We want to sell a floor-mounted six-axis robot arm to machine builders who make metal-printing and cladding cells. It comes with a laser wire deposition head already on it, and they build it into their own machines, so it has to drop in. The floor plate is 750 mm square with M20 anchors, supply is three-phase 400 V from a separate cabinet, and the tool face is ISO 9409-1-100-6-M8 so they can swap the head. We buy the head and feeder. The head's foot takes four M6 on 48 x 44 mm, and its wire runs 52 mm in front of that foot. The 3.2 kg feeder takes four M6 on 84 x 180 mm.

It's a 60 kg arm. Take the load's centre as 150 mm beyond the tool face and 180 mm off its axis. The wrist centre should get at least 1.8 m out from the base axis, and there can't be a dead sector, because cells put work all round. The three big axes should do 90°/s or better, the wrist axes 200°/s. Beads have to land within 0.1 mm run after run. If the power drops, the arm stays where it is with its load. Keep it under 800 kg with the head on, as that's what most customers' floor plates and lifting gear are good for. It lives in dust and splashes, so IP64, at 10 to 50 °C.

Plan on 1,500 a year. I'd like the arm to cost us no more than about €22,000 to build, without the head and the cabinet. How it's made and who makes it is up to you.

**Design reasoning**

## What the load asks of each joint

The load weighs 60 × 9.81 = 589 N. About A6 it hangs 0.18 m off: 106 N m. About A5 its lever is √(320² + 180²) = 367 mm: 216 N m, and A4 sees the same with the wrist bent.

A2 is the hard joint. With the arm level I estimate 1,200 N m from the load at 2.05 m, 580 from a 35 kg wrist, 1,080 from a 130 kg forearm near the elbow and 430 from a 105 kg link arm: about 3,300 N m. These masses are to be weighed.

## Reach with the nozzle down

The shoulder sits 350 mm out and 815 mm up. The link arm is 850 mm, and the forearm 820 mm along with a 145 mm offset, so 833 mm. Stretched, the wrist centre reaches 2,033 mm. The surplus over 1.8 m is useful: at 1.8 m the wrist can still move √(1,683² − 1,450²) = 854 mm above the shoulder.

## Choices that shape the arm

| Question | Chosen | Rejected, and why |
|---|---|---|
| Holding the arm up | Motor and brake alone | A balancer: A2 is rated 4,200 N m against 3,300 needed, so it would add cost and service for torque that the drive already has |
| Wrist motors | Behind the elbow, through three nested shafts | Motors at the wrist: each kilogram sits 1.15 m further out and costs 11 N m at A2 and A3 |
| Main reducers | Cycloidal, 1 arcmin lost motion | Planetary at 3 arcmin: 1.8 mm at full reach instead of 0.6 mm |
| Link arm | Ductile iron | Aluminium: it would lighten only the 430 N m share, which the drive already carries; the price aim decides for iron |
| A1 end stop | Sliding stop pushed by a pin | A fixed stop: its own width leaves a dead sector |

## Motors against joints

Three equal main motors give 26 N m at standstill, 65 N m peak and 5 kW. Three equal wrist motors give 5.2 and 14 N m. Two motor types for six axes keep tooling and spares down.

| Axis | Ratio | Motor × ratio, before losses | Joint rating, rated / peak | Standing load | Speed |
|---|---|---|---|---|---|
| A1 | 152 | 3,940 N m | 3,000 / 7,500 N m | none | 128°/s |
| A2 | 191 | 4,970 N m | 4,200 / 10,000 N m | 3,300 N m | 102°/s |
| A3 | 148 | 3,840 N m | 1,600 / 3,900 N m | 700 N m from the load, plus forearm and wrist | 128°/s |
| A4 | 79 | 411 N m | 330 / 800 N m | 216 N m, plus the wrist | 260°/s |
| A5 | 80 | 416 N m | 330 / 800 N m | 216 N m, plus the wrist | 245°/s |
| A6 | 59 | 307 N m | 170 / 420 N m | 106 N m | 322°/s |

A2's motor turns at 102/6 × 191 = 3,250 rpm. The reducers contain the joints' main bearings, so the castings need a pilot and a screw ring there. A5 alone has a second bearing, on its far side. Each motor has a spring-applied brake. On A2 it holds 50 × 191 = 9,550 N m.

## Three shafts in one forearm

The A4 tube has a 28 mm bore, the A5 tube is 25 mm outside and 15.5 mm inside, and the A6 shaft is 13 mm. That leaves 1.5 and 1.25 mm a side. The outer two are driven by 20 mm wide 8M belts, and the inner one directly through a bellows coupling. In the wrist, mitre gears and two 5M belts lead on to A5 and A6.

From 10 to 50 °C the aluminium arm outgrows the steel tubes by 11 × 10⁻⁶ × 676 × 40 = 0.3 mm. The middle tube is therefore located at its front bearing and slides in the rear one.

## Stops

A1's 40 mm pin is sized for three times peak torque: 3 × 7,500 / 0.222 = 101 kN. A2 and A3 meet polyurethane buffers on doweled steel blocks, and A5 has buffer caps on 16 mm pins. They cushion a run-on at set-up speed. In work the controller brakes at the limits. A4 and A6 have no end stops and rely on those limits alone.

## Pieces at 1,500 a year

| Pieces | Material | Process and what it asks |
|---|---|---|
| Base, column, link arm | Ductile iron | Cored sand casting with draft and risers; reducer seats milled and ground |
| Forearm, fork, swing housing | A356, T6 | Cored sand casting; light where weight costs torque |
| Motor shields and caps, boxes, belt cover | A356 | Gravity die; 1,500 to 4,500 of a kind a year repay the dies |
| Motor housings | 6063-T6 | Extruded with screw ways and key grooves, sawn and bored |
| Wrist adapter and housing, motor plate, head carrier | 6061-T6 | Turned or milled from stock |
| Drive shafts, tool flange | 42CrMo4 | Turned; shaft seats ground |
| Pinions | 16MnCr5 | Hobbed, case-hardened, ground |
| Pulleys, stop blocks | C45 | Turned or milled |
| Lids, brackets; head cover | DC01; 5052 | Laser cut, bent where needed |

Reducers, stators, rotors, brakes, resolvers, mitre gears, belts, bearings and seals are bought.

## Leads through a turning base

Six leads rise through a tube of 60 mm bore in the A1 reducer. They hang in a slack turn in the base with 1.4 m free, so 185° of A1 twists them 132° a metre. A 48 mm conduit carries the leads of A3 to A6 round the column to the link arm, and a 34 mm one goes on to the four motors on the forearm. Two boxes at the rear take one motor cable and one data cable. A board there reads the six resolvers.

## Carrying the head

A spacer, an adapter and a 12 mm backplate bolt to the standard face. A 118 mm block puts the wire 48 + 118 + 52 = 218 mm from it. Head and carrier weigh about 20 kg.

## Building and servicing it

Motors are built on the bench. Column, A1 reducer and base go together first, then the A2 reducer, link arm and forearm, which arrives with its wrist complete. Each wrist belt goes on before its second pulley, and its roller tensions it last. A1 to A3 run in oil, the wrist in grease, with fill and vent plugs on each grease room. Gauge cartridges on every axis let the customer reset zero after a motor change. The brake comes off with the motor, and A2 would then drop with up to 3,300 N m. So A1 turns the arm over free floor, and the joint is run at set-up speed on its stop, where gravity keeps it: A2 on the front one with the forearm level ahead, A3 folded down on its own with the link arm upright. A2's stop, 192 mm from the axis, then bears at most 3,300 / 0.192 = 17 kN, which is 55 MPa in its 20 mm dowel. A loose 24 V lead, which has to be delivered with the arm, goes on that motor's plug and opens its brake alone, so that the buffer has the weight before a screw comes out. If the motor is dead, a hoist carries the arm while the brake is open, and lowers it there. For A4, A5 or A6 the other joints first set its axis upright, where gravity doesn't turn it.

## Check against the brief

| Target | Verdict |
|---|---|
| 60 kg at the stated centre | Met on the static estimate at every axis: A2 carries 3,300 of 4,200 N m, A3 700 + 35 × 9.81 × 0.84 = about 1,000 of 1,600 with the forearm's weight near the elbow, A4 and A5 at most 216 + 35 × 9.81 × 0.17 = 274 of 330, A6 106 of 170. The torque to accelerate the load is still to be worked out |
| Wrist centre 1.8 m out | Met: 2.03 m |
| No dead sector | Met by the joint: ±185°; the head's hose must have the slack to follow it all the way |
| 90 and 200°/s | Gearing gives 102 and 245°/s at the slowest. Fully stretched, A2 at 90°/s needs 3,300 × 1.57 = 5.2 kW before losses, against 5 kW continuous, so this is short-time duty, to be tested |
| Beads within 0.1 mm | Missed on reversal: there are no output encoders, and one main reducer's lost motion alone is 0.6 mm on reversal at full reach. All six joints need output encoders, their resolution to be worked out; the leads of A5's and A6's must run outside, as the nested shafts fill the wrist. The beads are then to be tested, also while the arm warms: 4 °C lengthen its links by 4 × (850 × 11 + 820 × 23) × 10⁻⁶ = 0.11 mm, which no encoder sees, so the controller must correct it from temperature sensors on both links |
| Holds without power | Met by brake torque for a standing arm; stopping from speed is to be tested |
| Under 800 kg | Met: 685 kg with the head |
| 750 mm floor plate, M20 | Met: foot 672 × 660 mm, with eight 22 mm holes. The rear sockets overhang the plate by 45 mm, and the cables' plugs by more |
| Tool face, 400 V, head and feeder | Met for the interfaces: six M8 on a 100 mm circle, four M6 on 48 × 44 mm for the head and four on 84 × 180 mm for the feeder; the hose that brings laser light, gas and 24 V from the head's own cabinet isn't fitted, so the head doesn't drop in yet. It must be run along the arm, and its free length may limit A1, A4 and A6 |
| IP64 | To be tested; the oil and grease rooms, the boxes' lids and the belt cover are sealed, but the wrist motors' shafts only by their bearings; they get lip seals if dust or water is found inside |
| 10 to 50 °C | To be tested; the shafts have room to grow |
| 1,500 a year | Met by the choice of processes: castings, dies and extrusions suit this volume |
| €22,000 | Not costed, which has to be done with suppliers' prices before release; iron castings, two motor types and no balancer serve it, six encoders work against it |

Trade-offs, and what they leave open:

- A full-speed crash means new stops. Those of A1 to A3 must still catch the loaded arm, which is missed: they have to be sized for its energy at full speed; longer buffers would cost travel, and A1 has only 5° a side to spare before a dead sector opens.
- With the head on, A5 stays above −105°, where the backplate nears the forearm.
- The column's thick ring at the rear of its foot and the root of its shroud may hold voids, so the first castings are X-rayed there.

## An arm that can overrun and miss its bead

The model that follows has neither stops for full speed, nor output encoders, nor temperature sensors on the links, nor the head's hose. The stops hold up its release for people's safety, the encoders and sensors for the beads; the hose must be on before the first delivery.

design.py (build123d, millimetres) builds the pieces and their assembly, and ends with product, the parts list, where each made piece names the folder of its shop programs. Its other words: bodies: what moves as one, the first standing still; joins: how the copies of a body hold; joints: a tree, each at 0 in the pose drawn; stops: copies that meet at the end of a range; couples: gears, screws, belts and cables; followers: pushed along until they touch; cables: drawn only; order: each copy with the way it comes from, and how far; show: about six seconds of the product at work; stands: false if it is held, hung or bolted down; mounted: what a wall, door or bench holds; pushed: stays until it is moved on; yearly: how many are made in a year; spec: the ratings, loads, sizes and flows of such a product; drives: what moves each axis; tools: tool points with their payload; tolerances: datums, sizes and fits that matter, by piece. Part 1 of 5:

FILE: design.py
"""Six-axis industrial arm of the 60 kg class, with a laser wire deposition head.

Each link is drawn in a frame of its own: X along the arm, Y to the robot's left, Z up.
A casting is its blank, less the rooms that cores leave, less its list of machined features.
"""
import functools
import math
from bisect import bisect
from itertools import accumulate
from typing import NamedTuple

from build123d import *


def sin(angle):
    return math.sin(math.radians(angle))


def cos(angle):
    return math.cos(math.radians(angle))


def tan(angle):
    return math.tan(math.radians(angle))


def polar(r, angle):
    return r * cos(angle), r * sin(angle)


def ring(circle, count, first=0):
    """Evenly spaced places on a pitch circle."""
    return tuple(polar(circle / 2, first + 360 * k / count) for k in range(count))


def corners(x, y):
    return (x, y), (-x, y), (-x, -y), (x, -y)


def facing(way, x=0, y=0, z=0):
    """The plane through a point that looks along an axis; on upright planes the second coordinate is Z."""
    across, out = {"+Z": ((1, 0, 0), (0, 0, 1)), "-Z": ((1, 0, 0), (0, 0, -1)), "+Y": ((-1, 0, 0), (0, 1, 0)), "-Y": ((1, 0, 0), (0, -1, 0)),
                   "+X": ((0, 1, 0), (1, 0, 0)), "-X": ((0, -1, 0), (-1, 0, 0))}[way]
    return Plane((x, y, z), across, out)


class Holes(NamedTuple):
    """Holes into a plane. thread: tapped depth; spot: (diameter, height) cleared above the plane for the head; jig: a 118 degree point, and reamed to the bottom."""
    name: str
    on: Plane
    at: tuple
    d: float
    depth: float
    thread: float = 0
    pitch: float = 0
    spot: tuple = ()
    countersink: float = 0
    jig: bool = False
    reamed: bool = False


class Bore(NamedTuple):
    """A bore into a plane. cored: the diameter that is open before it is cut; fit: H7, with a lead-in."""
    name: str
    on: Plane
    d: float
    depth: float
    cored: float = 0
    fit: bool = True


class Groove(NamedTuple):
    """A groove in the wall of a bore, from a plane down."""
    name: str
    on: Plane
    d: float
    width: float


class Flat(NamedTuple):
    """A face on a plane, cleared over its outline up to a height. walled: a pocket, whose outline stays."""
    name: str
    on: Plane
    outline: tuple
    height: float
    walled: bool = False
    cored: float = 0


class Round(NamedTuple):
    """A turned shape along Z: where it starts, and its (diameter, end) steps outside and inside."""
    start: float
    outside: tuple
    inside: tuple = ()
    chamfer: float = 0.5


class Bolts(NamedTuple):
    size: int
    length: int
    at: tuple


class Reducer(NamedTuple):
    """A cycloidal reducer along Z: its flange seats at 0, the pilot points to +Z and the output face lies at -out."""
    flange_d: float
    case_d: float
    carrier_d: float
    flange: float
    pilot: float
    out: float
    case_bolts: Bolts
    out_bolts: Bolts
    pins: int
    throw: float
    disc: float
    bore: float
    module: float = 0
    sun: int = 0
    wheel: int = 0


class WaveSpring(NamedTuple):
    """A spring of one turn behind a bearing's outer ring: the strip, its waves, its free height, and its force as fitted."""
    width: float
    thickness: float
    waves: int
    free: float
    newtons: int


class Motor(NamedTuple):
    """A servomotor along Z: its flange seats at 0, and the shaft points to -Z."""
    side: float
    corner: float
    flange: float
    pilot: tuple
    circle: float
    bolt: int
    plate: float
    hub: float
    rear: float
    length: float
    cap: float
    bore: float
    tie: Bolts
    front: str
    back: str
    brake: tuple
    brake_bolts: Bolts
    stack: tuple
    rotor: tuple
    resolver: tuple
    nose: tuple
    socket: int
    shrink: float
    pin: tuple
    spring: WaveSpring


class Teeth(NamedTuple):
    """A pulley's teeth: their number, the diameter over them, the diameter of a groove's round bottom, its depth, and the radius at the tips."""
    count: int
    d: float
    width: float
    depth: float
    tip: float


class Pulley(NamedTuple):
    """A toothed pulley along Z: flange from 0, then the teeth; hub below 0. recess: (bearing, end, play), the end 1 at the teeth and -1 at the flange."""
    teeth: Teeth
    bore: float
    length: float
    flange: float = 2
    hub: float = 0
    hub_d: float = 0
    key: int = 4
    recess: tuple = ()
    cuts: tuple = ()


class Mitre(NamedTuple):
    """A mitre gear with its apex at the origin and its back at +Z. phase: 0 has a gap on +X, 0.5 a tooth."""
    teeth: int
    bore: float
    hub: float
    back: float
    phase: float
    recess: str = ""


def disc(d, x=0, y=0):
    """Outlines are corners (x, y, radius)."""
    return box(d, d, d / 2, x, y)


def box(w, h, r=0, x=0, y=0):
    return tuple((x + u, y + v, r) for u, v in corners(w / 2, h / 2))


def turned_by(points, angle, x=0, y=0):
    return tuple((x + u * cos(angle) - v * sin(angle), y + u * sin(angle) + v * cos(angle), *rest) for u, v, *rest in points)


def octagon(side, corner, r):
    """A square with its corners cut off."""
    a, b = side / 2, corner / 2 / cos(45) - side / 2
    return tuple(p for k in range(4) for p in turned_by(((a, b, r), (b, a, r)), 90 * k))


# ---------------------------------------------------------------- axes

SHOULDER_X, SHOULDER_Z, LINK, ELBOW_Z, FOREARM, FLANGE_X = 350, 815, 850, 145, 820, 170
POSE = {"A1": 0, "A2": -45.5, "A3": 71.5, "A4": 0, "A5": -26, "A6": 0}
RANGE = {"A1": (-185, 185), "A2": (-135, 35), "A3": (-120, 158), "A4": (-350, 350), "A5": (-119, 119), "A6": (-350, 350)}
OVERRUN = 1.5  # degrees from a software limit to its buffer

# ---------------------------------------------------------------- shop standards

TIGHT, EASE, LEAD, STOCK, DRAFT = 0.04, 0.04, 0.8, 3, 2
BOND = 0.1  # play of a bonded seat
WARM = 0.02  # a motor pulley's seat: on the bench, warmed to 200 C, it slides on by hand, so that no bearing takes a pressing force
COLD = 0.03  # play of the keyed pulleys that go on beside belts and seals: they slide on cold, with retaining compound
SEAT = 0.011  # a bearing's seat on a shaft: m5 at 12 mm, k5 from 20 mm
SNUG = 0.004  # K6 for the 6001 inside the middle tube's pulley: with its seat on the shaft, that takes 0.012 of its C3 clearance of 0.018
FLOAT, END_PLAY = 0.01, 0.1  # play of the seat on which a floating bearing slides, g5; of an outer ring between its shoulder and its retainer
PITCH = {3: 0.5, 4: 0.7, 5: 0.8, 6: 1, 8: 1.25, 10: 1.5, 12: 1.75, 16: 2}
CLEAR = {3: 3.4, 4: 4.5, 5: 5.5, 6: 6.6, 8: 9, 10: 11, 12: 13.5, 16: 17.5}
HEAD = {3: (5.5, 2.5), 4: (7, 3), 5: (8.5, 4), 6: (10, 5), 8: (13, 6), 10: (16, 8), 12: (18, 10), 16: (24, 14)}  # ISO 4762: diameter, socket
BEARING = {"6001": (12, 28, 8), "6005": (25, 47, 12), "6007": (35, 62, 14), "6203": (17, 40, 12), "6204": (20, 47, 14), "6206": (30, 62, 16),
           "6207": (35, 72, 17), "6811": (55, 72, 9), "6905": (25, 42, 9)}
C3 = ("6001", "6811")  # bought with the larger clearance, as their seats take some of it
KEY, CRANK_KEY, MOTOR_KEY = (4, 12), (4, 25), (6, 32)  # DIN 6885 A, width and length, half in the shaft; the tubes' walls take no deeper key
PLUG = 14  # DIN 908 oil plugs, pitch 1.5
# Zero gauges: on each axis the mastering probe pushes a sprung feeler on one link into a notch in the other
GAUGE_THREAD, GAUGE_NOSE, GAUGE_HEAD, GAUGE_SLEEVE = 8, 22, 16, 16  # pitch 1
GAUGE_POST, GAUGE_Z = (16, 44, 52), 46
POST_BOLTS, POST_PINS, POST_PIN = Bolts(5, 60, ((0, 16), (0, -16))), ((0, 7), (0, -7)), (4, 16)
A6_GAUGE_POST, A6_GAUGE_Z = (16, 48, 45), 39  # with its gauge and its sunk screws it stays 5 behind the tool's face
A6_POST_BOLTS, A6_POST_GRIP = POST_BOLTS._replace(length=45), 37


def tapped(name, on, bolts, grip):
    """Blind threads for screws that clamp a thickness of grip."""
    thread = bolts.length - grip + math.ceil(2 * PITCH[bolts.size])
    return Holes(name, on, bolts.at, bolts.size, thread + math.ceil(2.5 * PITCH[bolts.size]), thread)


def cleared(name, on, bolts, grip, sunk=0):
    return Holes(name, on, bolts.at, CLEAR[bolts.size], grip + 1, spot=(HEAD[bolts.size][0] + 2, sunk) if sunk else ())


def plug_holes(on, at, wall, sunk=0):
    return Holes("oil plugs", on, at, PLUG, wall + 7, wall + 4, 1.5, (24, sunk) if sunk else ())


def gauge_hole(on, wall, sunk=0):
    return Holes("zero gauge", on, ((0, 0),), GAUGE_THREAD, wall + 4, wall + 2, 1, (14, sunk) if sunk else ())


def zero_notch(on, sunk=0):
    return Holes("zero notch", on, ((0, 0),), 3, 2, spot=(8, sunk) if sunk else (), countersink=5)


def post_pin_holes(on):
    return Holes("gauge post pins", on, POST_PINS, POST_PIN[0], POST_PIN[1] / 2 + 2)


def post_holes(on, bolts, grip):
    return [tapped("gauge post screws", on, bolts, grip), post_pin_holes(on)]


def radial(on, r, angle, z):
    """The plane that looks away from the normal of another, at a radius, an angle and a height."""
    return Plane(on.from_local_coords((*polar(r, angle), z)), on.z_dir, on.x_dir * cos(angle) + on.y_dir * sin(angle))


def keyway(d, z, key):
    return Flat("keyway", facing("+X", (d - key[0]) / 2, 0, z), box(*key, key[0] / 2), key[0] / 2 + 0.1, True)


# ---------------------------------------------------------------- reducers

NINE = tuple(polar(44, group + step) for group in (0, 120, 240) for step in (-27, 0, 27))
GEAR_1 = Reducer(384, 336, 300, 30, 20, 92, Bolts(12, 50, ring(360, 16)), Bolts(16, 45, ring(256, 12, 15)), 40, 2.5, 18, 72, 2, 60, 44)
GEAR_2 = Reducer(325, 284, 250, 26, 25, 86, Bolts(12, 45, ring(304, 16)), Bolts(16, 45, ring(204, 12, 15)), 60, 1.5, 19, 44, 2, 18, 57)
GEAR_3 = Reducer(238, 202, 176, 22, 18, 76, Bolts(8, 40, ring(220, 16)), Bolts(12, 40, ring(146, 12, 15)), 40, 1.5, 14, 32, 1.25, 18, 66)
GEAR_4 = Reducer(164, 140, 120, 14, 16, 34, Bolts(6, 70, ring(153, 12, 15)), Bolts(8, 120, tuple(polar(51, a + b) for a in (90, 270) for b in (-24, 0, 24))), 80, 0.5, 8, 35)
GEAR_5 = Reducer(148, 124, 106, 14, 16, 34, Bolts(5, 25, ring(137, 12, 15)), Bolts(8, 30, NINE), 80, 0.5, 8, 12)
GEAR_6 = Reducer(140, 116, 98, 14, 16, 34, Bolts(5, 25, ring(129, 12, 15)), Bolts(6, 20, ring(78, 8, 22.5)), 60, 0.6, 8, 12)
OUTPUT_PILOT = 47  # bore in the output face of the wrist reducers
A4_PINS, A4_PIN, WASHER = ring(100, 2), (10, 26), (8.4, 16, 1.6)  # spring pins key the fork to its carrier; ISO 7089 M8 under the screws
CRANK_FACE = 14
A1_PINION, A1_WHEEL, WHEEL_FACE = 23, 115, 18
WHEEL_BOLTS = Bolts(6, 20, ring(96, 6))
WHEEL_SEAT = GEAR_1.pilot + 21
CENTRE_WHEEL = Round(0, ((GEAR_1.module * (A1_WHEEL + 2), WHEEL_FACE),), ((80, WHEEL_FACE),))
CENTRE_WHEEL_CUTS = [cleared("screw holes", facing("+Z", z=11), WHEEL_BOLTS, 11, 7)]

# ---------------------------------------------------------------- motors

MAIN = Motor(side=176, corner=220, flange=186, pilot=(180, 8), circle=215, bolt=12, plate=20, hub=30, rear=180, length=240, cap=152, bore=150,
             tie=Bolts(8, 180, ring(172, 4, 45)), front="6207", back="6206", brake=(128, 40, 31), brake_bolts=Bolts(5, 35, ring(112, 3, 60)),
             stack=(76, 162), rotor=(50, 96), resolver=(17, 52, 18), nose=(35, 25), socket=20, shrink=0.22, pin=(6, 20), spring=WaveSpring(4.5, 0.6, 4, 4.3, 170))  # IEC 72 flange FF215
SMALL = Motor(side=104, corner=128, flange=104, pilot=(95, 3), circle=115, bolt=8, plate=12, hub=22, rear=146, length=186, cap=92, bore=78,
              tie=Bolts(6, 150, ring(94, 4, 25)), front="6204", back="6203", brake=(70, 24, 24), brake_bolts=Bolts(4, 25, ring(60, 3, 60)),
              stack=(58, 128), rotor=(26, 48), resolver=(12, 36, 16), nose=(19, 58), socket=16, shrink=0.12, pin=(4, 16), spring=WaveSpring(3.4, 0.46, 3, 5, 100))  # IEC 72 flange FF115
CAP_PLATE, SPIGOT, AIR_GAP, PLUG_LENGTH = 8, 4, 0.7, 66
SPRING_ROOM, SPRING_BITE = 2, 0.15  # a wave spring behind the rear bearing preloads both bearings, and holds the rotor against the shield
SHANK_D, SHANK, CROSS_PIN, CROSS_PIN_Z = 22, 30, 6, -16  # the pinions slide into the main motors' shafts with retaining compound, and take a spring pin
# The housings are shrunk on the stators at 160 C, and grip up to 145 C. Then the dowel's hole is reamed on into the yoke, which it holds both round and along
# The wrist motors' tie screws run beside the corner grooves, where the wall bears the shrink fit, and their threads go through the flange
CAP_STEP = (1, 10)  # the seam round the end of a main motor's cap: how far it is set in, and its distance from the end
TAKE_UP = 1.5  # how far the A4 and A5 motors slide each way, in the slots of their flanges, to tension their belts
CAP_WALL = 6  # the boss of a main motor's cap is hollow, so that it freezes with the wall
END_WINDING, HUB_SPLINES = 6, 12  # of a resolver, where its leads leave; of a brake's hub, on which the disc slides
GROOVE = (2.8, 1.6)  # width and depth for an O-ring of 2 mm cord
SHAFT_SEAL, CABLE_TUBE_SEAL = (MAIN.nose[0], 52, 7), (70, 85, 8)
SHAFT_SEAL_Z = -1  # its back. Wherever a lip runs at over 4 m/s, its track is hardened by induction and plunge-ground

# ---------------------------------------------------------------- base frame

TRAY_Z = 475
DECK_Z = TRAY_Z - GEAR_1.out
DECK, FOOT_T = 25, 18
BASE_DRUM = ((0, -STOCK), (292, -STOCK), (292, 40), (284, 300, 30), (300, 335, 20), (300, 496, 4), (0, 504))
BASE_FOOT = ((0, -STOCK), (470, -STOCK), (470, FOOT_T), (300, FOOT_T, 12), (288, 56), (0, 56))
FOOT_PLAN = ((336, 0, 0), (326, 330, 110), (-326, 330, 110), (-336, 0, 0), (-326, -330, 110), (326, -330, 110))
BASE_LOWER_ROOM = ((0, -60), (271, -60), (274, -STOCK), (274, 16, 6), (284.5, 32, 10), (276.5, 302, 36), (285, 323, 4), (172, 360, 10), (158, DECK_Z - DECK - STOCK, 6), (106, DECK_Z - DECK - STOCK),
                   (100, DECK_Z - DECK + 1), (0, DECK_Z - DECK + 1))
BASE_UPPER_ROOM = ((0, DECK_Z + STOCK), (145, DECK_Z + STOCK), (146, DECK_Z + 9), (160, DECK_Z + 9, 2), (164, 375, 6), (293, 333, 10), (293, 498), (290, 550), (0, 550))
PANEL_X, PANEL_Z, PANEL, BOX_Y = -305, 175, 11, 72  # connector panel
BOX_BOLTS, EARTH_BOLT = Bolts(6, 16, corners(38, 78)), Bolts(6, 16, ((0, -60),))
BOX_WINDOW, BOX_WINDOW_Z = 44, 58
POWER_WAYS, DATA_WAYS = ((7, 10, 12), (12, -3, 12), (-5, -3, 20)), ((10, 0, 6), (-10, 0, 6), (0, 4, 9))  # y, z and diameter of the cables in a window: A1, A2, the rest
# The end stops hold three times a drive's peak torque. Their buffers cushion a run-on at set-up speed and are renewed after a harder one; in work the controller brakes at the limits
STOP_R, STOP_TRAVEL = 222, 63  # the trailing stop lets A1 turn more than once round
STOP_PIN_D, STOP_PIN_PLAY, STOP_PIN_SEAT = 40, 0.1, 64  # 101 kN at the stop put 245 MPa on the mouth of its seat
STOP_PIN = Round(-40, ((STOP_PIN_D, STOP_PIN_SEAT),), chamfer=1.5)
STOP_PIN_BOLT, STOP_PIN_GRIP = Bolts(10, 100, ((0, 0),)), 85  # a screw through the pin draws it up against the floor of its seat
STOP_PIN_HOLE = cleared("screw hole", facing("-Z", z=STOP_PIN_SEAT - STOP_PIN_GRIP), STOP_PIN_BOLT, STOP_PIN_GRIP, STOP_PIN_SEAT - STOP_PIN_GRIP - STOP_PIN.start)
GUIDE_SIZE, GUIDE_T, GUIDE_GRIP, GUIDE_BOLTS = (66, 288), 50, 37, Bolts(12, 60, corners(13, 131))
DRAIN_AT = polar(GEAR_1.module * (GEAR_1.sun + GEAR_1.wheel) / 2, 240)  # the A1 oil leaves under a crank, by a hose to a valve in the wall
DRAIN_SPOT = (28, 3)  # the nipple's seal lies on a spot face, sunk below the cored floor
DRAIN_FACE, VALVE_FACE, HOSE_TAIL = facing("-Z", *DRAIN_AT, DECK_Z - DECK + DRAIN_SPOT[1]), facing("-Y", 0, -290, 130), 30
A1_GAUGE_R, A1_GAUGE_TURN, A1_NOTCH_Z = 266, -64, TRAY_Z - 4
A1_NOTCH = facing("+Z", *polar(A1_GAUGE_R, A1_GAUGE_TURN), A1_NOTCH_Z)
GUIDE_Z, SEAT_RIM_Z = 381, DECK_Z + 6
BASE_CUTS = [
    Flat("foot", facing("-Z"), box(680, 668, 90), STOCK, cored=380),
    Bore("seat of the carrier screws", facing("-Z", z=DECK_Z - DECK - STOCK), 288, STOCK, 190, False),
    cleared("carrier screws", facing("-Z", z=DECK_Z - DECK), GEAR_1.out_bolts, DECK + STOCK),
    Holes("locating pins", facing("-Z"), ((230, 230), (-230, -230)), 20, 25, countersink=21, reamed=True),
    Bore("rim of the carrier seat", facing("+Z", z=SEAT_RIM_Z + STOCK), 330, STOCK, 286, False),
    Bore("carrier seat", facing("+Z", z=SEAT_RIM_Z), GEAR_1.carrier_d, 6),
    Bore("cable tube seat", facing("+Z", z=DECK_Z), 70 + BOND, DECK + STOCK + 1),
    Flat("pad of the stop guide", facing("+Z", -STOP_R, 0, GUIDE_Z), box(GUIDE_SIZE[0] + 6, GUIDE_SIZE[1] + 6, 26), STOCK, True),
    tapped("stop guide screws", facing("+Z", -STOP_R, 0, GUIDE_Z), GUIDE_BOLTS, GUIDE_GRIP),
    Flat("top of the notch rib", A1_NOTCH, disc(44), STOCK, True), zero_notch(A1_NOTCH),
    *(Holes("oil drain", on, ((0, 0),), PLUG, wall + 7, wall + 4, 1.5, spot) for on, wall, spot in ((DRAIN_FACE, DECK - DRAIN_SPOT[1], DRAIN_SPOT), (VALVE_FACE, 10, ()))),
    *(Holes("drain and wash-out hole of the trough", radial(Plane.XY, 300, angle, 347), ((0, 0),), 22, 16, countersink=23) for angle in (225, 290)),
    Holes("M20 anchors", facing("+Z", z=FOOT_T), corners(290, 215) + corners(215, 290), 22, 20, countersink=23),
    Flat("connector panel", facing("-X", PANEL_X, 0, PANEL_Z), box(300, 230, 10), STOCK),
    *(Bore("cable window", facing("-X", PANEL_X, y, PANEL_Z + BOX_WINDOW_Z), BOX_WINDOW, PANEL + 1, fit=False) for y in (BOX_Y, -BOX_Y)),
    *(Holes("box screws", facing("-X", PANEL_X, y, PANEL_Z), BOX_BOLTS.at, BOX_BOLTS.size, PANEL + 4, PANEL + 2) for y in (BOX_Y, -BOX_Y)),
    Holes("earth screw", facing("-X", PANEL_X, BOX_Y, PANEL_Z), EARTH_BOLT.at, EARTH_BOLT.size, PANEL + 4, PANEL + 2)]
CABLE_TUBE_BORE, CABLE_TUBE_TOP = 60, 180
CABLE_TUBE = Round(-DECK, ((70 - EASE, 0), (GEAR_1.bore - EASE, 8), (70 - EASE, CABLE_TUBE_TOP)), ((CABLE_TUBE_BORE, CABLE_TUBE_TOP),))
BUSH_BORE, BUSH_LENGTH, BUSH_COLLAR, BUSH_BELL = 54, 20, (70, 4), 6  # a bell-mouthed bush in each end keeps the leads off the steel
TUBE_GROOVE = (4 - GROOVE[0] / 2, 4 + GROOVE[0] / 2)  # its O-ring shuts the oil room at the carrier's bore
SLIDER, TONGUE, PAD = (48, 56, 34), (34, 36, 87), (42, 28, 30)  # trailing stop: foot, tongue, and its buffers, which have room to bulge
GUIDE = box(*GUIDE_SIZE, 24)
GUIDE_CUTS = [
    Flat("track", facing("-Z", z=SLIDER[2] + 0.3), box(SLIDER[0] + 0.4, SLIDER[1] + 2 * (STOP_TRAVEL + PAD[1]), 8.5), SLIDER[2] + 0.3, True),
    Flat("slot", facing("-Z", z=GUIDE_T + 1), box(TONGUE[0] + 1, TONGUE[1] + 2 * STOP_TRAVEL + 40, 8.5), GUIDE_T + 1 - SLIDER[2], True),
    cleared("screw holes", facing("+Z", z=GUIDE_GRIP), GUIDE_BOLTS, GUIDE_GRIP, GUIDE_T - GUIDE_GRIP)]
BOX, BOX_DEPTH, BOX_FLOOR, LID, GASKET = (136, 206), 70, 6, 3, 1.6
BOX_RIM, BOX_LIP = BOX_DEPTH + GASKET, 1.5  # the lid seats on a lip round the gasket, which sets its squeeze at 20 %
GASKET_SEAT, BOX_GASKET = (box(BOX[0] - 2 * by, BOX[1] - 2 * by, 10 - by) for by in (BOX_LIP, BOX_LIP + 0.5))
LID_X, LID_Y = 60, 95
LID_BOLTS, LID_HOLE, GASKET_T = Bolts(5, 16, (*corners(LID_X, LID_Y), (LID_X, 0), (0, LID_Y), (-LID_X, 0), (0, -LID_Y))), 6, 2
BOARD, BOARD_HOLES, BOARD_Y, POST = (100, 100, 1.6), corners(45, 45), -18, 12
BOARD_INLET, BOARD_SOCKETS = (-44, -29), tuple((x, y) for y in (43, 33) for x in (22, -22, 0))
RECEPTACLE, EARTH_TAG = 32, 1
INLET_Y, INLET, INLET_BOLTS = 20, (35, 108), Bolts(4, 16, corners(16, 65))  # cut-out and holes of a heavy-duty bulkhead housing, size 24B

# ---------------------------------------------------------------- rotating column

COLUMN_ROWS = [  # x, z from and to, y from and to, fullness on the left and the right
    (-256, 462, 672, -100, 100, 3), (-215, 435, 698, -152, 158, 3), (-130, 405, 738, -198, 212, 3.2), (0, 395, 812, -205, 228, 3.3),
    (120, 450, 892, -160, 208, (3.4, 4)), (220, 560, 956, -114, 184, (3.6, 5)), (290, 622, 984, -98, 170, (3.8, 6)), (350, 638, 992, -96, 160, (4, 6)),
    (410, 649, 981, -96, 150, (4, 6)), (460, 676, 954, -96, 139, (3.8, 6)), (495, 714, 916, -94, 126, (3.4, 5)), (517, 756, 874, -78, 102, 3), (526, 796, 834, -40, 55, 2.4)]
COLUMN_ROOM = [(-240, 480, 668, -100, 102, 3), (-210, 450, 688, -142, 148, 3), (-130, 418, 728, -189, 203, 3.2), (0, 408, 801, -196, 219, 3.3),
               (120, 464, 881, -150, 199, (3.4, 4)), (220, 574, 945, -104, 175, (3.6, 5)), (290, 636, 973, -88, 160, (3.8, 6))]
COLUMN_FOOT, TRAY_D, TRAY_TOP = ((0, TRAY_Z - STOCK), (202, TRAY_Z - STOCK), (202, TRAY_Z + 1), (214, TRAY_Z + 1), (198, 498, 20), (192, 556, 12), (0, 562)), 568, 491
A1_ROOM = ((0, 455), (162, 455), (163, 505, 4), (181, 520, 6), (180, 538, 6), (0, 538))
FOOT_POCKET, FOOT_POCKET_ANGLE = ((198, 455), (230, 455), (228, 522, 8), (200, 522, 8)), 100
A1_MOTOR_X, A1_MOTOR_Z = -GEAR_1.module * (A1_PINION + A1_WHEEL) / 2, 560
HATCH = ((89, 128, 86), (-244, 128, 66), (-244, -128, 66), (89, -128, 86))  # opening for the A1 motor
A2_SEAT_Y, A2_MOTOR_Y, A2_WALL = -90, 90, 27
A2_ROOM = ((0, -150), (136, -150), (138, -58, 4), (154, -40, 10), (161, 10, 30), (161, A2_MOTOR_Y - A2_WALL, 15), (0, A2_MOTOR_Y - A2_WALL))
A2_RELIEF = ((0, 91), (174, 91, 6), (212, 190), (0, 190))
SHROUD = ((0, A2_MOTOR_Y + STOCK), (136, A2_MOTOR_Y + STOCK, 4), (141, 250), (0, 250))
MAIN_BOLTS, SMALL_BOLTS = Bolts(12, 35, ring(MAIN.circle, 4, 45)), Bolts(8, 25, ring(SMALL.circle, 4, 45))
RIBS_X, RIB_Y, RIB_Z = (5, -150), 248, 628  # lugs for the fork-lift pockets
CLAMP_AT, CLAMP_Z = polar(264, -33), 496
CLAMP_FACES, CLAMP_REACH = (facing("+Y", 0, 222, 530), facing("-X", COLUMN_ROWS[0][0], 0, 548)), 44  # two more holders keep the conduit off the base's rim
BLOCK, BLOCK_GRIP, BLOCK_BOLTS, BLOCK_DOWEL = (60, 60, 72), 59, Bolts(12, 80, corners(17, 17)), (20, 40)
BUFFER, BUFFER_Z, BUFFER_STUD = (50, 20), 46, (10, 16)
STOP_PAD, STOP_ROOM = box(100, 76, 12, -12), box(108, 100, 16, -12, -8)
A2_LUG, A3_LUG = (55, 192), (25, 146)  # half the lug's width, and where along it the buffer meets it
A1_PLUGS, A2_PLUGS = ((10, 95), (10, -95)), ((0, 114), (0, -114))


def stop_places(lug, low, high):
    """(x, z, angle, side) of the two stop blocks about a joint whose lug swings between two angles."""
    half, along = lug
    return [(*turned_by([(along, side * (half + BUFFER[1] + BLOCK[1] / 2))], angle + side * OVERRUN)[0], angle + side * OVERRUN, side) for angle, side in ((low, -1), (high, 1))]


def dowel_hole(on, at, jig=False):
    return Holes("stop dowel", on, (at,), BLOCK_DOWEL[0], BLOCK_DOWEL[1] / 2 + 2, reamed=True, jig=jig)


def stop_seat(on, angle, x=0, y=0, bolts=BLOCK_BOLTS, dowel=(0, 0), jig=False):
    """The threads and the dowel's hole under a stop block."""
    return [tapped("stop block screws", on, bolts._replace(at=turned_by(bolts.at, angle, x, y)), BLOCK_GRIP), dowel_hole(on, turned_by([dowel], angle, x, y)[0], jig)]


def buffer_thread(on):
    return Holes("buffer thread", on, ((0, 0),), BUFFER_STUD[0], BUFFER_STUD[1] + 7, BUFFER_STUD[1] + 3)


A2_STOPS = stop_places(A2_LUG, -RANGE["A2"][1], -RANGE["A2"][0])
A2_FACE, A2_MOTOR_FACE = facing("-Y", SHOULDER_X, A2_SEAT_Y, SHOULDER_Z), facing("+Y", SHOULDER_X, A2_MOTOR_Y, SHOULDER_Z)
A1_GAUGE, A2_POST = A1_NOTCH.offset(CLAMP_Z - A1_NOTCH_Z), Plane((SHOULDER_X, A2_SEAT_Y, SHOULDER_Z - 173), (0, 0, 1), (0, -1, 0))
COLUMN_EXIT, A2_LEAD_EXIT = (75, 630), (-72, 650)  # ways for the harness
COLUMN_CUTS = [
    Flat("foot", facing("-Z", z=TRAY_Z), disc(410), STOCK, cored=320),
    Bore("A1 reducer seat", facing("-Z", z=TRAY_Z), GEAR_1.case_d, GEAR_1.pilot + 2, 322),
    tapped("A1 case screws", facing("-Z", z=TRAY_Z), GEAR_1.case_bolts, GEAR_1.flange),
    Bore("stop pin seat", facing("-Z", STOP_R, 0, TRAY_Z), STOP_PIN_D + STOP_PIN_PLAY, STOP_PIN_SEAT),
    tapped("stop pin screw", facing("-Z", STOP_R, 0, TRAY_Z + STOP_PIN_SEAT), STOP_PIN_BOLT, STOP_PIN_GRIP),
    Flat("A1 motor seat", facing("+Z", A1_MOTOR_X, 0, A1_MOTOR_Z), box(MAIN.flange + 2, MAIN.flange + 2, 21), STOCK, True, 130),
    Flat("top of the seal seat", facing("+Z", z=A1_MOTOR_Z), box(100, 218, 34, 2), STOCK, True),
    Bore("A1 motor pilot", facing("+Z", A1_MOTOR_X, 0, A1_MOTOR_Z), MAIN.pilot[0], MAIN.pilot[1] + 1, 168),
    Bore("way for the pinion", facing("+Z", A1_MOTOR_X, 0, A1_MOTOR_Z - MAIN.pilot[1] - 1), 64, 15, fit=False),
    Bore("seal seat", facing("+Z", z=A1_MOTOR_Z), 85, 8),
    Bore("way for the cable tube", facing("+Z", z=A1_MOTOR_Z - 8), 74, 16, fit=False),
    Holes("A1 motor screws", facing("+Z", A1_MOTOR_X, 0, A1_MOTOR_Z), MAIN_BOLTS.at, MAIN.bolt, 30, 26),
    plug_holes(facing("+Z", z=A1_MOTOR_Z), A1_PLUGS, 22),
    Flat("holder pad", facing("+Z", *CLAMP_AT, CLAMP_Z), disc(28), 6, True), Holes("conduit holder", facing("+Z", z=CLAMP_Z), (CLAMP_AT,), 10, 27, 24),
    Holes("conduit holder", CLAMP_FACES[0], ((0, 0),), 10, 19, 15, spot=(30, 8)), Holes("conduit holder", CLAMP_FACES[1], ((0, 0),), 10, 19, 15),
    Holes("thread for a cable clip", radial(A2_FACE, 176, 62, -42), ((0, 0),), 6, 15, 12),
    Flat("gauge pad", A1_GAUGE, disc(28), 6, True), gauge_hole(A1_GAUGE, CLAMP_Z - TRAY_Z),
    Flat("pad of the gauge post", A2_POST, box(34, 60, 8), STOCK + 1, True), *post_holes(A2_POST, POST_BOLTS, GAUGE_POST[2]),
    Flat("A2 face", A2_FACE, disc(340), STOCK + 1, True, 270),
    *(Flat("stop pad", A2_FACE, turned_by(STOP_PAD, angle, x, z), STOCK + 1, True) for x, z, angle, _ in A2_STOPS),
    Bore("A2 reducer seat", A2_FACE, GEAR_2.case_d, GEAR_2.pilot + 2, 274),
    tapped("A2 case screws", A2_FACE, GEAR_2.case_bolts, GEAR_2.flange),
    *(cut for x, z, angle, _ in A2_STOPS for cut in stop_seat(A2_FACE, angle, x, z, jig=True)),
    Bore("A2 motor seat", A2_MOTOR_FACE.offset(STOCK), 260, STOCK, 170, False),
    Bore("A2 motor pilot", A2_MOTOR_FACE, MAIN.pilot[0], A2_WALL + 1, 170),
    Holes("A2 motor screws", A2_MOTOR_FACE, MAIN_BOLTS.at, MAIN.bolt, 22, 18),
    plug_holes(A2_MOTOR_FACE, A2_PLUGS, A2_WALL),
    *(cut for x in RIBS_X for way, y in (("+Y", RIB_Y), ("-Y", -RIB_Y)) for cut in (
        Flat("fork pocket lug", facing(way, x, y, RIB_Z), box(50, 116, 8), STOCK), Holes("fork pocket screws", facing(way, x, y, RIB_Z), ((0, 30), (0, -30)), 16, 25, 20, countersink=17)))]

# ---------------------------------------------------------------- link arm

LINK_NEAR, LINK_MID, LINK_WALL = -185, -245, 9
LINK_ROWS = [(-160, 160, -320), (60, 158, -328), (250, 143, -335), (450, 136, -335), (700, 131, -320), (820, 126, -305), (975, 125, -300)]  # x, half width, far face
LINK_FULL = (7, 3.5)
LINK_HUBS = [  # x, reducer, its seat, face and radius of the collar, wall under the screws, opening, face of the cover
    (0, GEAR_2, A2_SEAT_Y, -131, 156, 25, 252, -335), (LINK, GEAR_3, -100, -133, 119, 22, 188, -319)]
A3_SEAT_Y = LINK_HUBS[1][2]
A3_STOP_TURN, A3_DEAD = sum(RANGE["A3"]) / 2, 180 - (RANGE["A3"][1] - RANGE["A3"][0]) / 2 - OVERRUN  # middle and half of the forearm's sector that the lug never enters
LINK_ENTRY = box(190, 76, 38, 340)  # where the harness enters
LUG_ROOM = box(60, 80, 16, 188)
A2_LUG_TOP, A3_LUG_TOP = (195, -115), (LINK - 144, -123)  # x and y
EARS, EAR_Y = ((5, -172), (22, 186)), -166
LINK_CLAMP, INNER_CLAMP = facing("-Y", 218, -332, -22), facing("+Y", 511, LINK_NEAR, 40)  # the conduit is held before and behind its entry
CLAMP_BOLT, CLAMP_WASHER = Bolts(10, 25, ((0, 0),)), (10.5, 30, 2.5)
COVER_T = 3
COVER_RELIEF, COVER_BOSS = 8, 13  # behind each cover the rim is cored out to the wall's thickness, but for a boss at each screw


def cover_bolts(opening):
    return Bolts(5, 10, ring(opening + 18, 4, 45))


LINK_CUTS = [
    *(cut for x, gear, seat, collar, r, wall, opening, far in LINK_HUBS for cut in (
        Flat("collar", facing("+Y", x, collar), disc(2 * r + 10), STOCK + 4, True, gear.case_d - 4),
        Bore("room for the case", facing("+Y", x, collar), gear.case_d + 4, collar - seat + gear.out - 6, gear.case_d - 8, False),
        Bore("carrier seat", facing("+Y", x, seat - gear.out + 6), gear.carrier_d, 6, 96),
        cleared("carrier screws", facing("+Y", x, seat - gear.out), gear.out_bolts, wall + STOCK),
        Flat("cover seat", facing("-Y", x, far), disc(opening + 50), STOCK, cored=opening - 4),
        Bore("seat of the carrier screws", facing("-Y", x, seat - gear.out - wall - STOCK), opening - 22, STOCK, 96, False),
        tapped("cover screws", facing("-Y", x, far), cover_bolts(opening), COVER_T))),
    Holes("conduit holder", LINK_CLAMP, ((0, 0),), 10, 16, 13, spot=(30, 4)), cleared("inner clamp", INNER_CLAMP, CLAMP_BOLT, LINK_WALL + 2),
    *(zero_notch(radial(facing("-Y", x, seat), r - 1.5, angle, GAUGE_Z))._replace(jig=True) for (x, _, seat, _, r, *_), angle in zip(LINK_HUBS, (180, A3_STOP_TURN - 90)))]  # A2 is mastered at -90, A3 at +90

# ---------------------------------------------------------------- forearm

NOSE_X, TAIL_X = 385, -223
ARM_ROWS = [  # x, z from and to, y from and to, fullness
    (-165, 62, 196, -70, 66, 4), (-132, 10, 206, -84, 70, 4), (-108, -68, 213, -90, 72, 4), (-60, -114, 223, -94, 76, 4), (0, -130, 232, -95, 80, 4), (80, -114, 236, -95, 84, 3.8),
    (200, -48, 238, -94, 88, 3.2), (300, 18, 238, -93, 92, 2.4), (360, 50, 238, -93, 93, 2), (NOSE_X + STOCK, 52, 238, -93, 93, 2)]
ARM_ROOM = [(-140, 90, 192, -60, 56, 4), (-100, 50, 205, -80, 64, 4), (0, 0, 223, -86, 71, 4), (80, -70, 227, -86, 75, 3.8),
            (130, -76, 228, -86, 77, 3.6), (200, -38, 229, -85, 79, 3.2), (300, 28, 229, -84, 83, 2.4), (355, 60, 226, -80, 80, 2)]
BELT_BOX = ((TAIL_X - STOCK, 38, 0), (TAIL_X - STOCK, 206, 0), (-118, 200, 22), (-140, 38, 22))  # at the middle, and at its ends
BELT_BOX_END, BELT_BOX_Y = ((TAIL_X - STOCK, 44, 0), (TAIL_X - STOCK, 199, 0), (-128, 160, 22), (-176, 44, 22)), 178
A3_MOTOR_Y, A3_MOTOR_TURN = 28, 65
A3_ROOM = ((0, -150), (96, -150), (97, -66, 6), (106, -56, 8), (106, -8, 8), (84, 8, 4), (84, 60), (0, 60))
A3_RECESS = turned_by(box(294, 214, 45, -40), A3_MOTOR_TURN)
MOTOR_DROP, REAR_CENTRES = 12, 120
SIDE_Y, SIDE_Z = REAR_CENTRES * cos(MOTOR_DROP), -REAR_CENTRES * sin(MOTOR_DROP)  # the A4 and A5 motors, from the shaft line
BELT_ROOM, BELT_FLOOR = ((162, -68, 40), (162, 12, 40), (0, 47, 40), (-162, 12, 40), (-162, -68, 40)), -167
PLATE_BOLTS = Bolts(6, 25, tuple((side * y, z) for side in (1, -1) for y, z in ((75, 44), (160, 40), (160, -89), (45, -89))))
TAIL_BEARING_X = BELT_FLOOR + STOCK  # the 6007 locates the outer drive tube: a shoulder holds it toward the nose, a plate on two screws with thread lock toward the tail
RETAINER, RETAINER_T, RETAINER_BORE, RETAINER_BOLTS = (100, 72, 30), 3, 54, Bolts(5, 12, ring(82, 2))
RETAINER_FACE = facing("-X", TAIL_BEARING_X, 0, ELBOW_Z)
PLATE_T, SPACER_LENGTH = 15, 62
PLATE_PINS = ((110, 41), (-100, -89))
CROSS_HOLE, CROSS_HOLE_D, CROSS_WALL, CROSS_WAY = (262, 80), 52, 81, (-0.45, 1, 0.17)  # the conduit leaves the near wall aslant
ARM_PAD_AT, ARM_PAD_Y = (158, 209), 82
ARM_PAD = box(30, 34, 6, *ARM_PAD_AT)  # a cast pad in front of the bracket
BRACKET_Y, BRACKET_BOLTS = 95, Bolts(8, 16, ((112, 196), (-110, 212)))
HOLDER_AT, HOLDER_BOLTS = (348, 145), Bolts(8, 20, ((14, 46), (-14, -46)))
WEDGE_FACE = A3_LUG[0] + BUFFER[1]  # one wedge carries both A3 buffers and the zero gauge; it is drawn about the axis
WEDGE_SIDE = (*turned_by(((121, -WEDGE_FACE, 2), (175, -WEDGE_FACE, 4)), A3_DEAD), (196, 48, 8))
WEDGE = (*((x, -y, r) for x, y, r in WEDGE_SIDE), *WEDGE_SIDE[::-1])
WEDGE_BOLTS, WEDGE_DOWEL = BLOCK_BOLTS._replace(at=((138, 22), (178, 40), (178, -40), (138, -22))), (172, 0)
WEDGE_PAD = turned_by(((112, -44, 12), (162, -88, 12), (204, -52, 12), (204, 52, 12), (162, 88, 12), (112, 44, 12)), A3_STOP_TURN)
KEEL, KEEL_Y = ((356, 66, 8), (196, -44, 8), (176, -16, 8), (336, 94, 8)), 50  # the rib along the belly
WINDOW_AT, WINDOW = (-198, 112), (28, 54)
A3_FACE, ARM_NOSE, ARM_TAIL = facing("-Y", y=A3_SEAT_Y), facing("+X", NOSE_X, 0, ELBOW_Z), facing("-X", TAIL_X, 0, ELBOW_Z)
ADAPTER_BOLTS = Bolts(8, 30, ring(118, 12))
A3_PLUGS, A3_PLUG_FACE = ((-16, 45), (16, 45)), facing("-Z", z=-118)  # so deep that both spot faces clean up all round
ARM_CUTS = [
    Flat("A3 face", A3_FACE, disc(250), STOCK, True, 190),
    Flat("stop pad", A3_FACE, WEDGE_PAD, STOCK, True),
    Flat("holder pad", A3_FACE, box(62, 130, 12, *HOLDER_AT), STOCK),
    Bore("A3 reducer seat", A3_FACE, GEAR_3.case_d, GEAR_3.pilot + 2, 192),
    tapped("A3 case screws", A3_FACE, GEAR_3.case_bolts, GEAR_3.flange),
    *stop_seat(A3_FACE, A3_STOP_TURN, bolts=WEDGE_BOLTS, dowel=WEDGE_DOWEL),
    tapped("holder screws", facing("-Y", HOLDER_AT[0], A3_SEAT_Y, HOLDER_AT[1]), HOLDER_BOLTS, 10),
    Flat("A3 motor seat", facing("+Y", y=A3_MOTOR_Y), turned_by(box(260, 200, 36, 30), -A3_MOTOR_TURN), STOCK, True),
    Bore("A3 motor pilot", facing("+Y", y=A3_MOTOR_Y), MAIN.pilot[0], MAIN.pilot[1] + 1, 164),
    tapped("A3 motor screws", facing("+Y", y=A3_MOTOR_Y), MAIN_BOLTS._replace(at=turned_by(MAIN_BOLTS.at, -A3_MOTOR_TURN)), MAIN.plate),
    *(cut for x, z in BRACKET_BOLTS.at for cut in (
        Flat("bracket pad", facing("+Y", x, BRACKET_Y, z), disc(36), STOCK, True), tapped("bracket screw", facing("+Y", x, BRACKET_Y, z), BRACKET_BOLTS._replace(at=((0, 0),)), 3))),
    *(cut for way, side in (("+Y", 1), ("-Y", -1)) for cut in (
        Flat("seat of the window plug", facing(way, WINDOW_AT[0], side * (BELT_BOX_Y - 1), WINDOW_AT[1]), box(WINDOW[0] + 8, WINDOW[1] + 8, WINDOW[0] / 2 + 4), 5, True),
        Flat("belt window", facing(way, WINDOW_AT[0], side * (BELT_BOX_Y - 34), WINDOW_AT[1]), box(*WINDOW, WINDOW[0] / 2), 33, True))),
    Flat("wrist face", ARM_NOSE, disc(196), STOCK, cored=88),
    Bore("wrist pilot", ARM_NOSE, 100, 6, 88),
    tapped("adapter screws", ARM_NOSE, ADAPTER_BOLTS, 15),
    Flat("motor plate face", ARM_TAIL, box(380, 190, 10, y=-23), STOCK),
    Flat("seat of the bearing retainer", RETAINER_FACE, box(RETAINER[0] + 4, RETAINER[1] + 4, RETAINER[2] + 2), STOCK + 1, True),
    Bore("bearing seat", RETAINER_FACE, BEARING["6007"][1], BEARING["6007"][2] + END_PLAY, 40),
    tapped("retainer screws", RETAINER_FACE, RETAINER_BOLTS, RETAINER_T),
    tapped("motor plate screws", ARM_TAIL, PLATE_BOLTS, PLATE_T),
    Holes("dowels", ARM_TAIL, PLATE_PINS, 6, 12, reamed=True),
    plug_holes(A3_PLUG_FACE, A3_PLUGS, 15, 16)]
MOTOR_PLATE = box(2 * BELT_BOX_Y, 156, 14, y=-23)
MOTOR_PLACES = ((SIDE_Y, SIDE_Z), (-SIDE_Y, SIDE_Z), (0, 0))  # A4, A5, A6, seen from behind
PLATE_TOP = facing("+Z", z=PLATE_T)
EDGE_BOLT = Bolts(8, 10, ((0, 0),))  # it blanks the thread for the tool that pulls a belt tight
PLATE_EDGE_CUTS = [Holes("thread in the edge", facing(way, side * BELT_BOX_Y, -48, PLATE_T / 2), EDGE_BOLT.at, EDGE_BOLT.size, 15, 12) for way, side in (("+X", 1), ("-X", -1))]
PILOT_SLOT = box(SMALL.pilot[0] + 2 * TAKE_UP, SMALL.pilot[0] + 1, (SMALL.pilot[0] + 1) / 2)
MOTOR_PLATE_CUTS = [
    Bore("motor pilot", PLATE_TOP, SMALL.pilot[0], PLATE_T + 1), *(Flat("slot for a motor's pilot", facing("+Z", *p, -0.5), PILOT_SLOT, PLATE_T + 1, True) for p in MOTOR_PLACES[:2]),
    Holes("motor screws", PLATE_TOP, tuple(p for x, y in MOTOR_PLACES for p in turned_by(SMALL_BOLTS.at, 0, x, y)), SMALL.bolt, PLATE_T + 5, PLATE_T + 3),
    cleared("screw holes", PLATE_TOP, PLATE_BOLTS, PLATE_T), Holes("dowel hole", PLATE_TOP, PLATE_PINS[:1], 6, PLATE_T + 2, reamed=True),
    Flat("dowel slot", facing("+Z", z=-0.5), turned_by(box(8, 6, 3), 32, *PLATE_PINS[1]), PLATE_T + 1, True)]
COUPLING_D, COUPLING_ENDS, COUPLING_HUB, COUPLING_SCREW = 49, (-76, -28), 16, 17  # from the A6 motor's flange
COUPLING_BOLT, COUPLING_GRIP = Bolts(5, 20, ((0, 0),)), 8
COUPLING_SEATS = [facing("+Y", -COUPLING_SCREW, COUPLING_GRIP, z) for z in (COUPLING_ENDS[0] + COUPLING_HUB / 2, COUPLING_ENDS[1] - COUPLING_HUB / 2)]
SPACER_WINDOW = facing("-Y", COUPLING_SCREW, -SMALL.side / 2, SPACER_LENGTH + COUPLING_ENDS[1] - COUPLING_HUB / 2)  # for the key that tightens the coupling
SPACER_BOLTS = SMALL_BOLTS._replace(length=85)
SPACER_TOP = facing("+Z", z=SPACER_LENGTH)
SPACER = octagon(SMALL.side, SMALL.corner + 6, 4)
SPACER_CUTS = [Bore("room for the coupling", facing("-Z", z=-3), 84, SPACER_LENGTH, fit=False), Bore("motor pilot", SPACER_TOP, SMALL.pilot[0], 4),
               cleared("screw holes", facing("-Z"), SPACER_BOLTS, SPACER_LENGTH), Holes("window", SPACER_WINDOW, ((0, 0),), 16, 25, 22, 1.5)]

# ---------------------------------------------------------------- wrist, from its centre

WRIST_X, SEAM_X, ROOT_X, NECK_X, CROSS_X, CROTCH_X = NOSE_X - FOREARM, -385, -299, -308, -248, -200
A4_SEAL, A4_SEAL_X = (35, 52, 7), WRIST_X + 7  # it shuts the A4 reducer's grease room toward the forearm
ADAPTER = Round(WRIST_X - SPIGOT, ((100 - EASE, WRIST_X), (184, SEAM_X)), ((44, A4_SEAL_X), (A4_SEAL[1], WRIST_X + 15), (136, SEAM_X)), 1)
# Each of the wrist's four grease rooms (A4 reducer, fork, swing with the A5 reducer, A6 reducer) has two plugs: one fills it, while the other lets air and old grease out
A4_PLUG_FACES, ADAPTER_TURN = [facing(way, side * 88, 0, -410) for way, side in (("+X", 1), ("-X", -1))], -30
ADAPTER_CUTS = [cleared("screw holes", facing("+Z", z=WRIST_X + 15), ADAPTER_BOLTS, 15), tapped("A4 case screws", facing("+Z", z=SEAM_X), GEAR_4.case_bolts, 57),
                *(cut for face in A4_PLUG_FACES for cut in (Flat("plug seat", face, box(72, 24, 6), 5, True), plug_holes(face, ((0, 0),), 20)))]
A4_SEAT_X, COLLAR_X, A4_GAUGE_X = NECK_X - GEAR_4.out, NECK_X - 11, NECK_X - 6
A4_GAUGE = facing("-X", -89, 0, A4_GAUGE_X)
WRIST_HOUSING = Round(SEAM_X - SPIGOT, ((136 - 2.5 * EASE, SEAM_X), (184, -322), ((184, 173), -302)), ((120, A4_SEAT_X - 20), (GEAR_4.case_d, A4_SEAT_X), (167, -302)), 1)
WRIST_HOUSING_CUTS = [cleared("screw holes", facing("-Z", z=SEAM_X), GEAR_4.case_bolts, A4_SEAT_X - SEAM_X), gauge_hole(A4_GAUGE, 6, 4)]
NEAR_IN, NEAR_OUT, FAR_IN, FAR_FLOOR, FAR_OUT, BOSS_Y = 78, 101, -64, -72, -112, 73
FORK_ROOT = ((0, COLLAR_X - STOCK), (80, COLLAR_X - STOCK), (80, -280, 200), (69, -190), (0, -190))
NEAR_CHEEK = ((75, 76, 72), (-80, 71, 160), (-160, 50, 120), (-296, 48, 46), (-296, -48, 46), (-160, -50, 120), (-80, -71, 160), (75, -76, 72))
NEAR_FACE = ((100, NEAR_OUT, 0), (-85, NEAR_OUT, 150), (-180, BOSS_Y + 1, 120), (-330, BOSS_Y + 1, 0), (-330, 130, 0), (100, 130, 0))
FAR_CHEEK = ((63, 63, 61), (ROOT_X + 1, 57, 22), (ROOT_X + 1, -57, 22), (63, -63, 61))
FORK_GAP = ((110, NEAR_IN, 11), (-128, NEAR_IN, 80), (CROTCH_X, 42, 22), (CROTCH_X, FAR_IN, 26), (110, FAR_IN, 11))

POCKET_SIDE = ((44, 44, 44), (-94, 44, 16), (-107, 35, 10), (-130, 35, 10), (-148, 44, 16), (CROSS_X - 44, 44, 44))
BELT_POCKET = (*POCKET_SIDE, *((x, -z, r) for x, z, r in POCKET_SIDE[::-1]))
MITRE_ROOM = ((0, FAR_FLOOR - 10), (24, FAR_FLOOR - 10), (25, -30), (34, -30, 5), (36, 125), (0, 125))  # as cored
BELT_COVER_BOLTS = Bolts(5, 20, tuple((x, side * z) for side in (1, -1) for x, z in ((38, 38), (-70, 53), (-165, 52), (-284, 43))))
BELT_COVER, BELT_COVER_WALL = 20, 4
CARTRIDGE_BOLTS = Bolts(5, 12, ring(70, 4))
# Each wrist belt has its own roller, two 6905 on an eccentric
ROLLERS, ROLLER_SEAT_Y, ROLLER_SPACER, THROW = ((-88, 13.5), (CROSS_X + 80, -14)), -80, 24, 3.5  # A6, A5
ECCENTRIC_FOOT, ECCENTRIC_GRIP, ECCENTRIC_TOP = 2, 15, 20
ECCENTRIC = Round(0, ((28, ECCENTRIC_FOOT), (25 + SEAT, ECCENTRIC_TOP)))
ROLLER_BOLTS = [Bolts(8, length, ((THROW, 0),)) for length in (30, 55)]
ECCENTRIC_CUTS = [Holes("screw hole", facing("+Z", z=ECCENTRIC_GRIP), ROLLER_BOLTS[0].at, 8.5, ECCENTRIC_GRIP + 1, spot=(14, ECCENTRIC_TOP - ECCENTRIC_GRIP)),
                  Holes("hole for the pin spanner", facing("+Z", z=ECCENTRIC_TOP), ((-8, 0),), 4, 7)]
SIDE_PLATE_Y, SIDE_PLATE_D = 92, 106
SWING_BUFFERS, SWING_BUFFER, SWING_PIN = ((-118, 47), (-118, -47)), (24, 34), (16, 65)  # caps on tough-cored dowels that go through the cheek
SWING_PIN_OUT = 18  # so far the dowel reaches into its cap
A5_GAUGE_AT, FORK_PAD_Z = (-51, -8), 57
A5_GAUGE = facing("-Y", A5_GAUGE_AT[0], FAR_FLOOR, A5_GAUGE_AT[1])  # between the belts' spans, under their cover
FORK_PLUG_FACE, FORK_VENT = facing("-Z", CROSS_X, -34, -60), plug_holes(facing("+X", CROTCH_X), ((0, 0),), 14)._replace(name="vent plug", jig=True)
# The 6005 in the A4 carrier locates the middle tube and the inner shaft: a shoulder holds it toward the tail, a ring under the fork toward the mitre gears
LOCATING_RING, LOCATING_RING_BORE, LOCATING_RING_T, LOCATING_RING_PLAY = 84, 42, 1.5, 0.4
FORK_CUTS = [
    Flat("neck face", facing("-X", COLLAR_X), disc(170), STOCK),
    Bore("room for the reducer's case", facing("-X", COLLAR_X), GEAR_4.case_d + 3, NECK_X - 3 - COLLAR_X, 68, False),
    Bore("carrier seat", facing("-X", NECK_X - 3), GEAR_4.carrier_d, 3, 68),
    Bore("room for the mitre gears", facing("-X", NECK_X), 77, 46, 0, False),
    Bore("seat of the locating ring", facing("-X", NECK_X), LOCATING_RING, LOCATING_RING_T + END_PLAY, 77),
    Holes("carrier screws", facing("-X", NECK_X), GEAR_4.out_bolts.at, 9.5, CROTCH_X - NECK_X + 1),
    Holes("carrier pins", facing("-X", NECK_X), A4_PINS, A4_PIN[0], A4_PIN[1] / 2 + 2),
    zero_notch(facing("-Y", A4_GAUGE_X, -79), 2), gauge_hole(A5_GAUGE, FAR_IN - FAR_FLOOR + STOCK, STOCK + 1),
    *(Flat("between the cheeks", facing(way, z=-side), tuple((x, side * y, r) for x, y, r in FORK_GAP), 78, True, 130) for way, side in (("+Z", 1), ("-Z", -1))),
    Flat("top pad", facing("+Z", -228, -88, FORK_PAD_Z), box(92, 68, 11), 8, True),
    Holes("dress pack screws", facing("+Z", -238, -95, FORK_PAD_Z), (*corners(22, 8), (2, 29), (30, 29)), 6, 10, 7),
    Flat("cover face", facing("-Y", y=FAR_OUT), box(390, 150, 10, -118), STOCK),
    *(cut for x, depth in ((0, 9), (CROSS_X, 94)) for cut in (
        Bore("cartridge seat", facing("-Y", x, FAR_FLOOR - STOCK), 85, STOCK, fit=False), Bore("cartridge bore", facing("-Y", x, FAR_FLOOR), 55, depth),
        Holes("cartridge screws", facing("-Y", x, FAR_FLOOR), CARTRIDGE_BOLTS.at, 5, 13, 10))),
    tapped("cover screws", facing("-Y", y=FAR_OUT), BELT_COVER_BOLTS, 9),
    *(Bore("roller seat", facing("-Y", x, ROLLER_SEAT_Y - STOCK, z), 38, STOCK, fit=False) for x, z in ROLLERS),
    Holes("roller screws", facing("-Y", THROW, ROLLER_SEAT_Y), ROLLERS, 8, 25, 22),
    Holes("oil plug", FORK_PLUG_FACE, ((0, 0),), PLUG, 46, 16, 1.5, (24, 18)), FORK_VENT,
    Holes("buffer pins", facing("-Y", y=FAR_OUT), SWING_BUFFERS, SWING_PIN[0] - 0.03, FAR_IN - FAR_OUT + STOCK + 3, reamed=True),
    Bore("side plate seat", facing("+Y", y=NEAR_OUT + 1), SIDE_PLATE_D + 2, NEAR_OUT + 1 - SIDE_PLATE_Y, fit=False),
    Bore("side plate pilot", facing("+Y", y=SIDE_PLATE_Y), OUTPUT_PILOT, SIDE_PLATE_Y - NEAR_IN + 1),
    cleared("A5 carrier screws", facing("+Y", y=SIDE_PLATE_Y), GEAR_5.out_bolts._replace(at=turned_by(NINE, 180)), SIDE_PLATE_Y - NEAR_IN),
    Bore("mitre cover seat", facing("+Y", CROSS_X, BOSS_Y + 3), 85, 7, fit=False),
    Bore("mitre cover bore", facing("+Y", CROSS_X, BOSS_Y - 4), 77, 48)]
SIDE_PLATE = Round(NEAR_IN - 6, ((OUTPUT_PILOT - EASE, SIDE_PLATE_Y), (SIDE_PLATE_D, SIDE_PLATE_Y + 5)))
SIDE_PLATE_CUTS = [cleared("screw holes", facing("+Z", z=SIDE_PLATE_Y + 5), GEAR_5.out_bolts, 5), Holes("pulling thread", facing("+Z", z=SIDE_PLATE_Y + 5), ((0, 0),), 6, 14, 11)]
MITRE_COVER = Round(46, ((60, 58), (77 + 2 * TIGHT, BOSS_Y - 4), (83, BOSS_Y + 5)), ((28, 54), (22, 57), (0, BOSS_Y + 5)), 1)
PULLER_GROOVE = (77, BOSS_Y, BOSS_Y + 2)  # root, from and to: the claws of a puller draw the cover
SWING_SEAT, SWING_BACK, A6_SEAT_X, A6_OUT_X = NEAR_IN - GEAR_5.out, FAR_IN + 2, 120, 120 + GEAR_6.out
A6_BEARING_X = 66
# The far side of A5 is a floating bearing: its outer ring is tight (N7) between a shoulder and a snap ring, and its inner ring slides on the cartridge
FAR_BEARING_Y, FAR_SEAT_Y, FAR_SEAT_D = -44, -38, BEARING["6811"][1] - 0.03
SNAP_RING = (73.2, 2.3, 1.5)  # BR 72: diameter in its groove, width and thickness
SWING_SEAL = (55, 68, 8)  # outside the bearing, it shuts the swing housing's grease room on the cartridge
SWING_NOSE = ((0, 0), (58, 0), (64, 62, 80), (70, 96, 40), (70, A6_SEAT_X + STOCK), (0, A6_SEAT_X + STOCK))
A6_POST, A6_PLUG_X = facing("+X", A6_SEAT_X, -80), 89
SWING_PLUGS = {"oil plug": (facing("-Z", 0, -10, -68), facing("-Z", A6_PLUG_X, 0, -64)), "vent plug": (facing("-X", -68, -10), facing("+Z", A6_PLUG_X, 0, 66))}
SWING_PAD, SWING_PAD_Z = ((24, 0, 6), (62, -24, 10), (100, -14, 8), (104, 0, 8), (100, 14, 8), (62, 24, 10)), 73
# A flat lug on each side of the nose meets the buffer at its root, 117 from the axis: 2400 N m bend the pin by 500 MPa and put 145 MPa on the mouth of its seat
SWING_LUG_Y, SWING_LUG_LEAN, SWING_LUG_SPAN = SWING_BACK + 1, 15, (-16, 11)
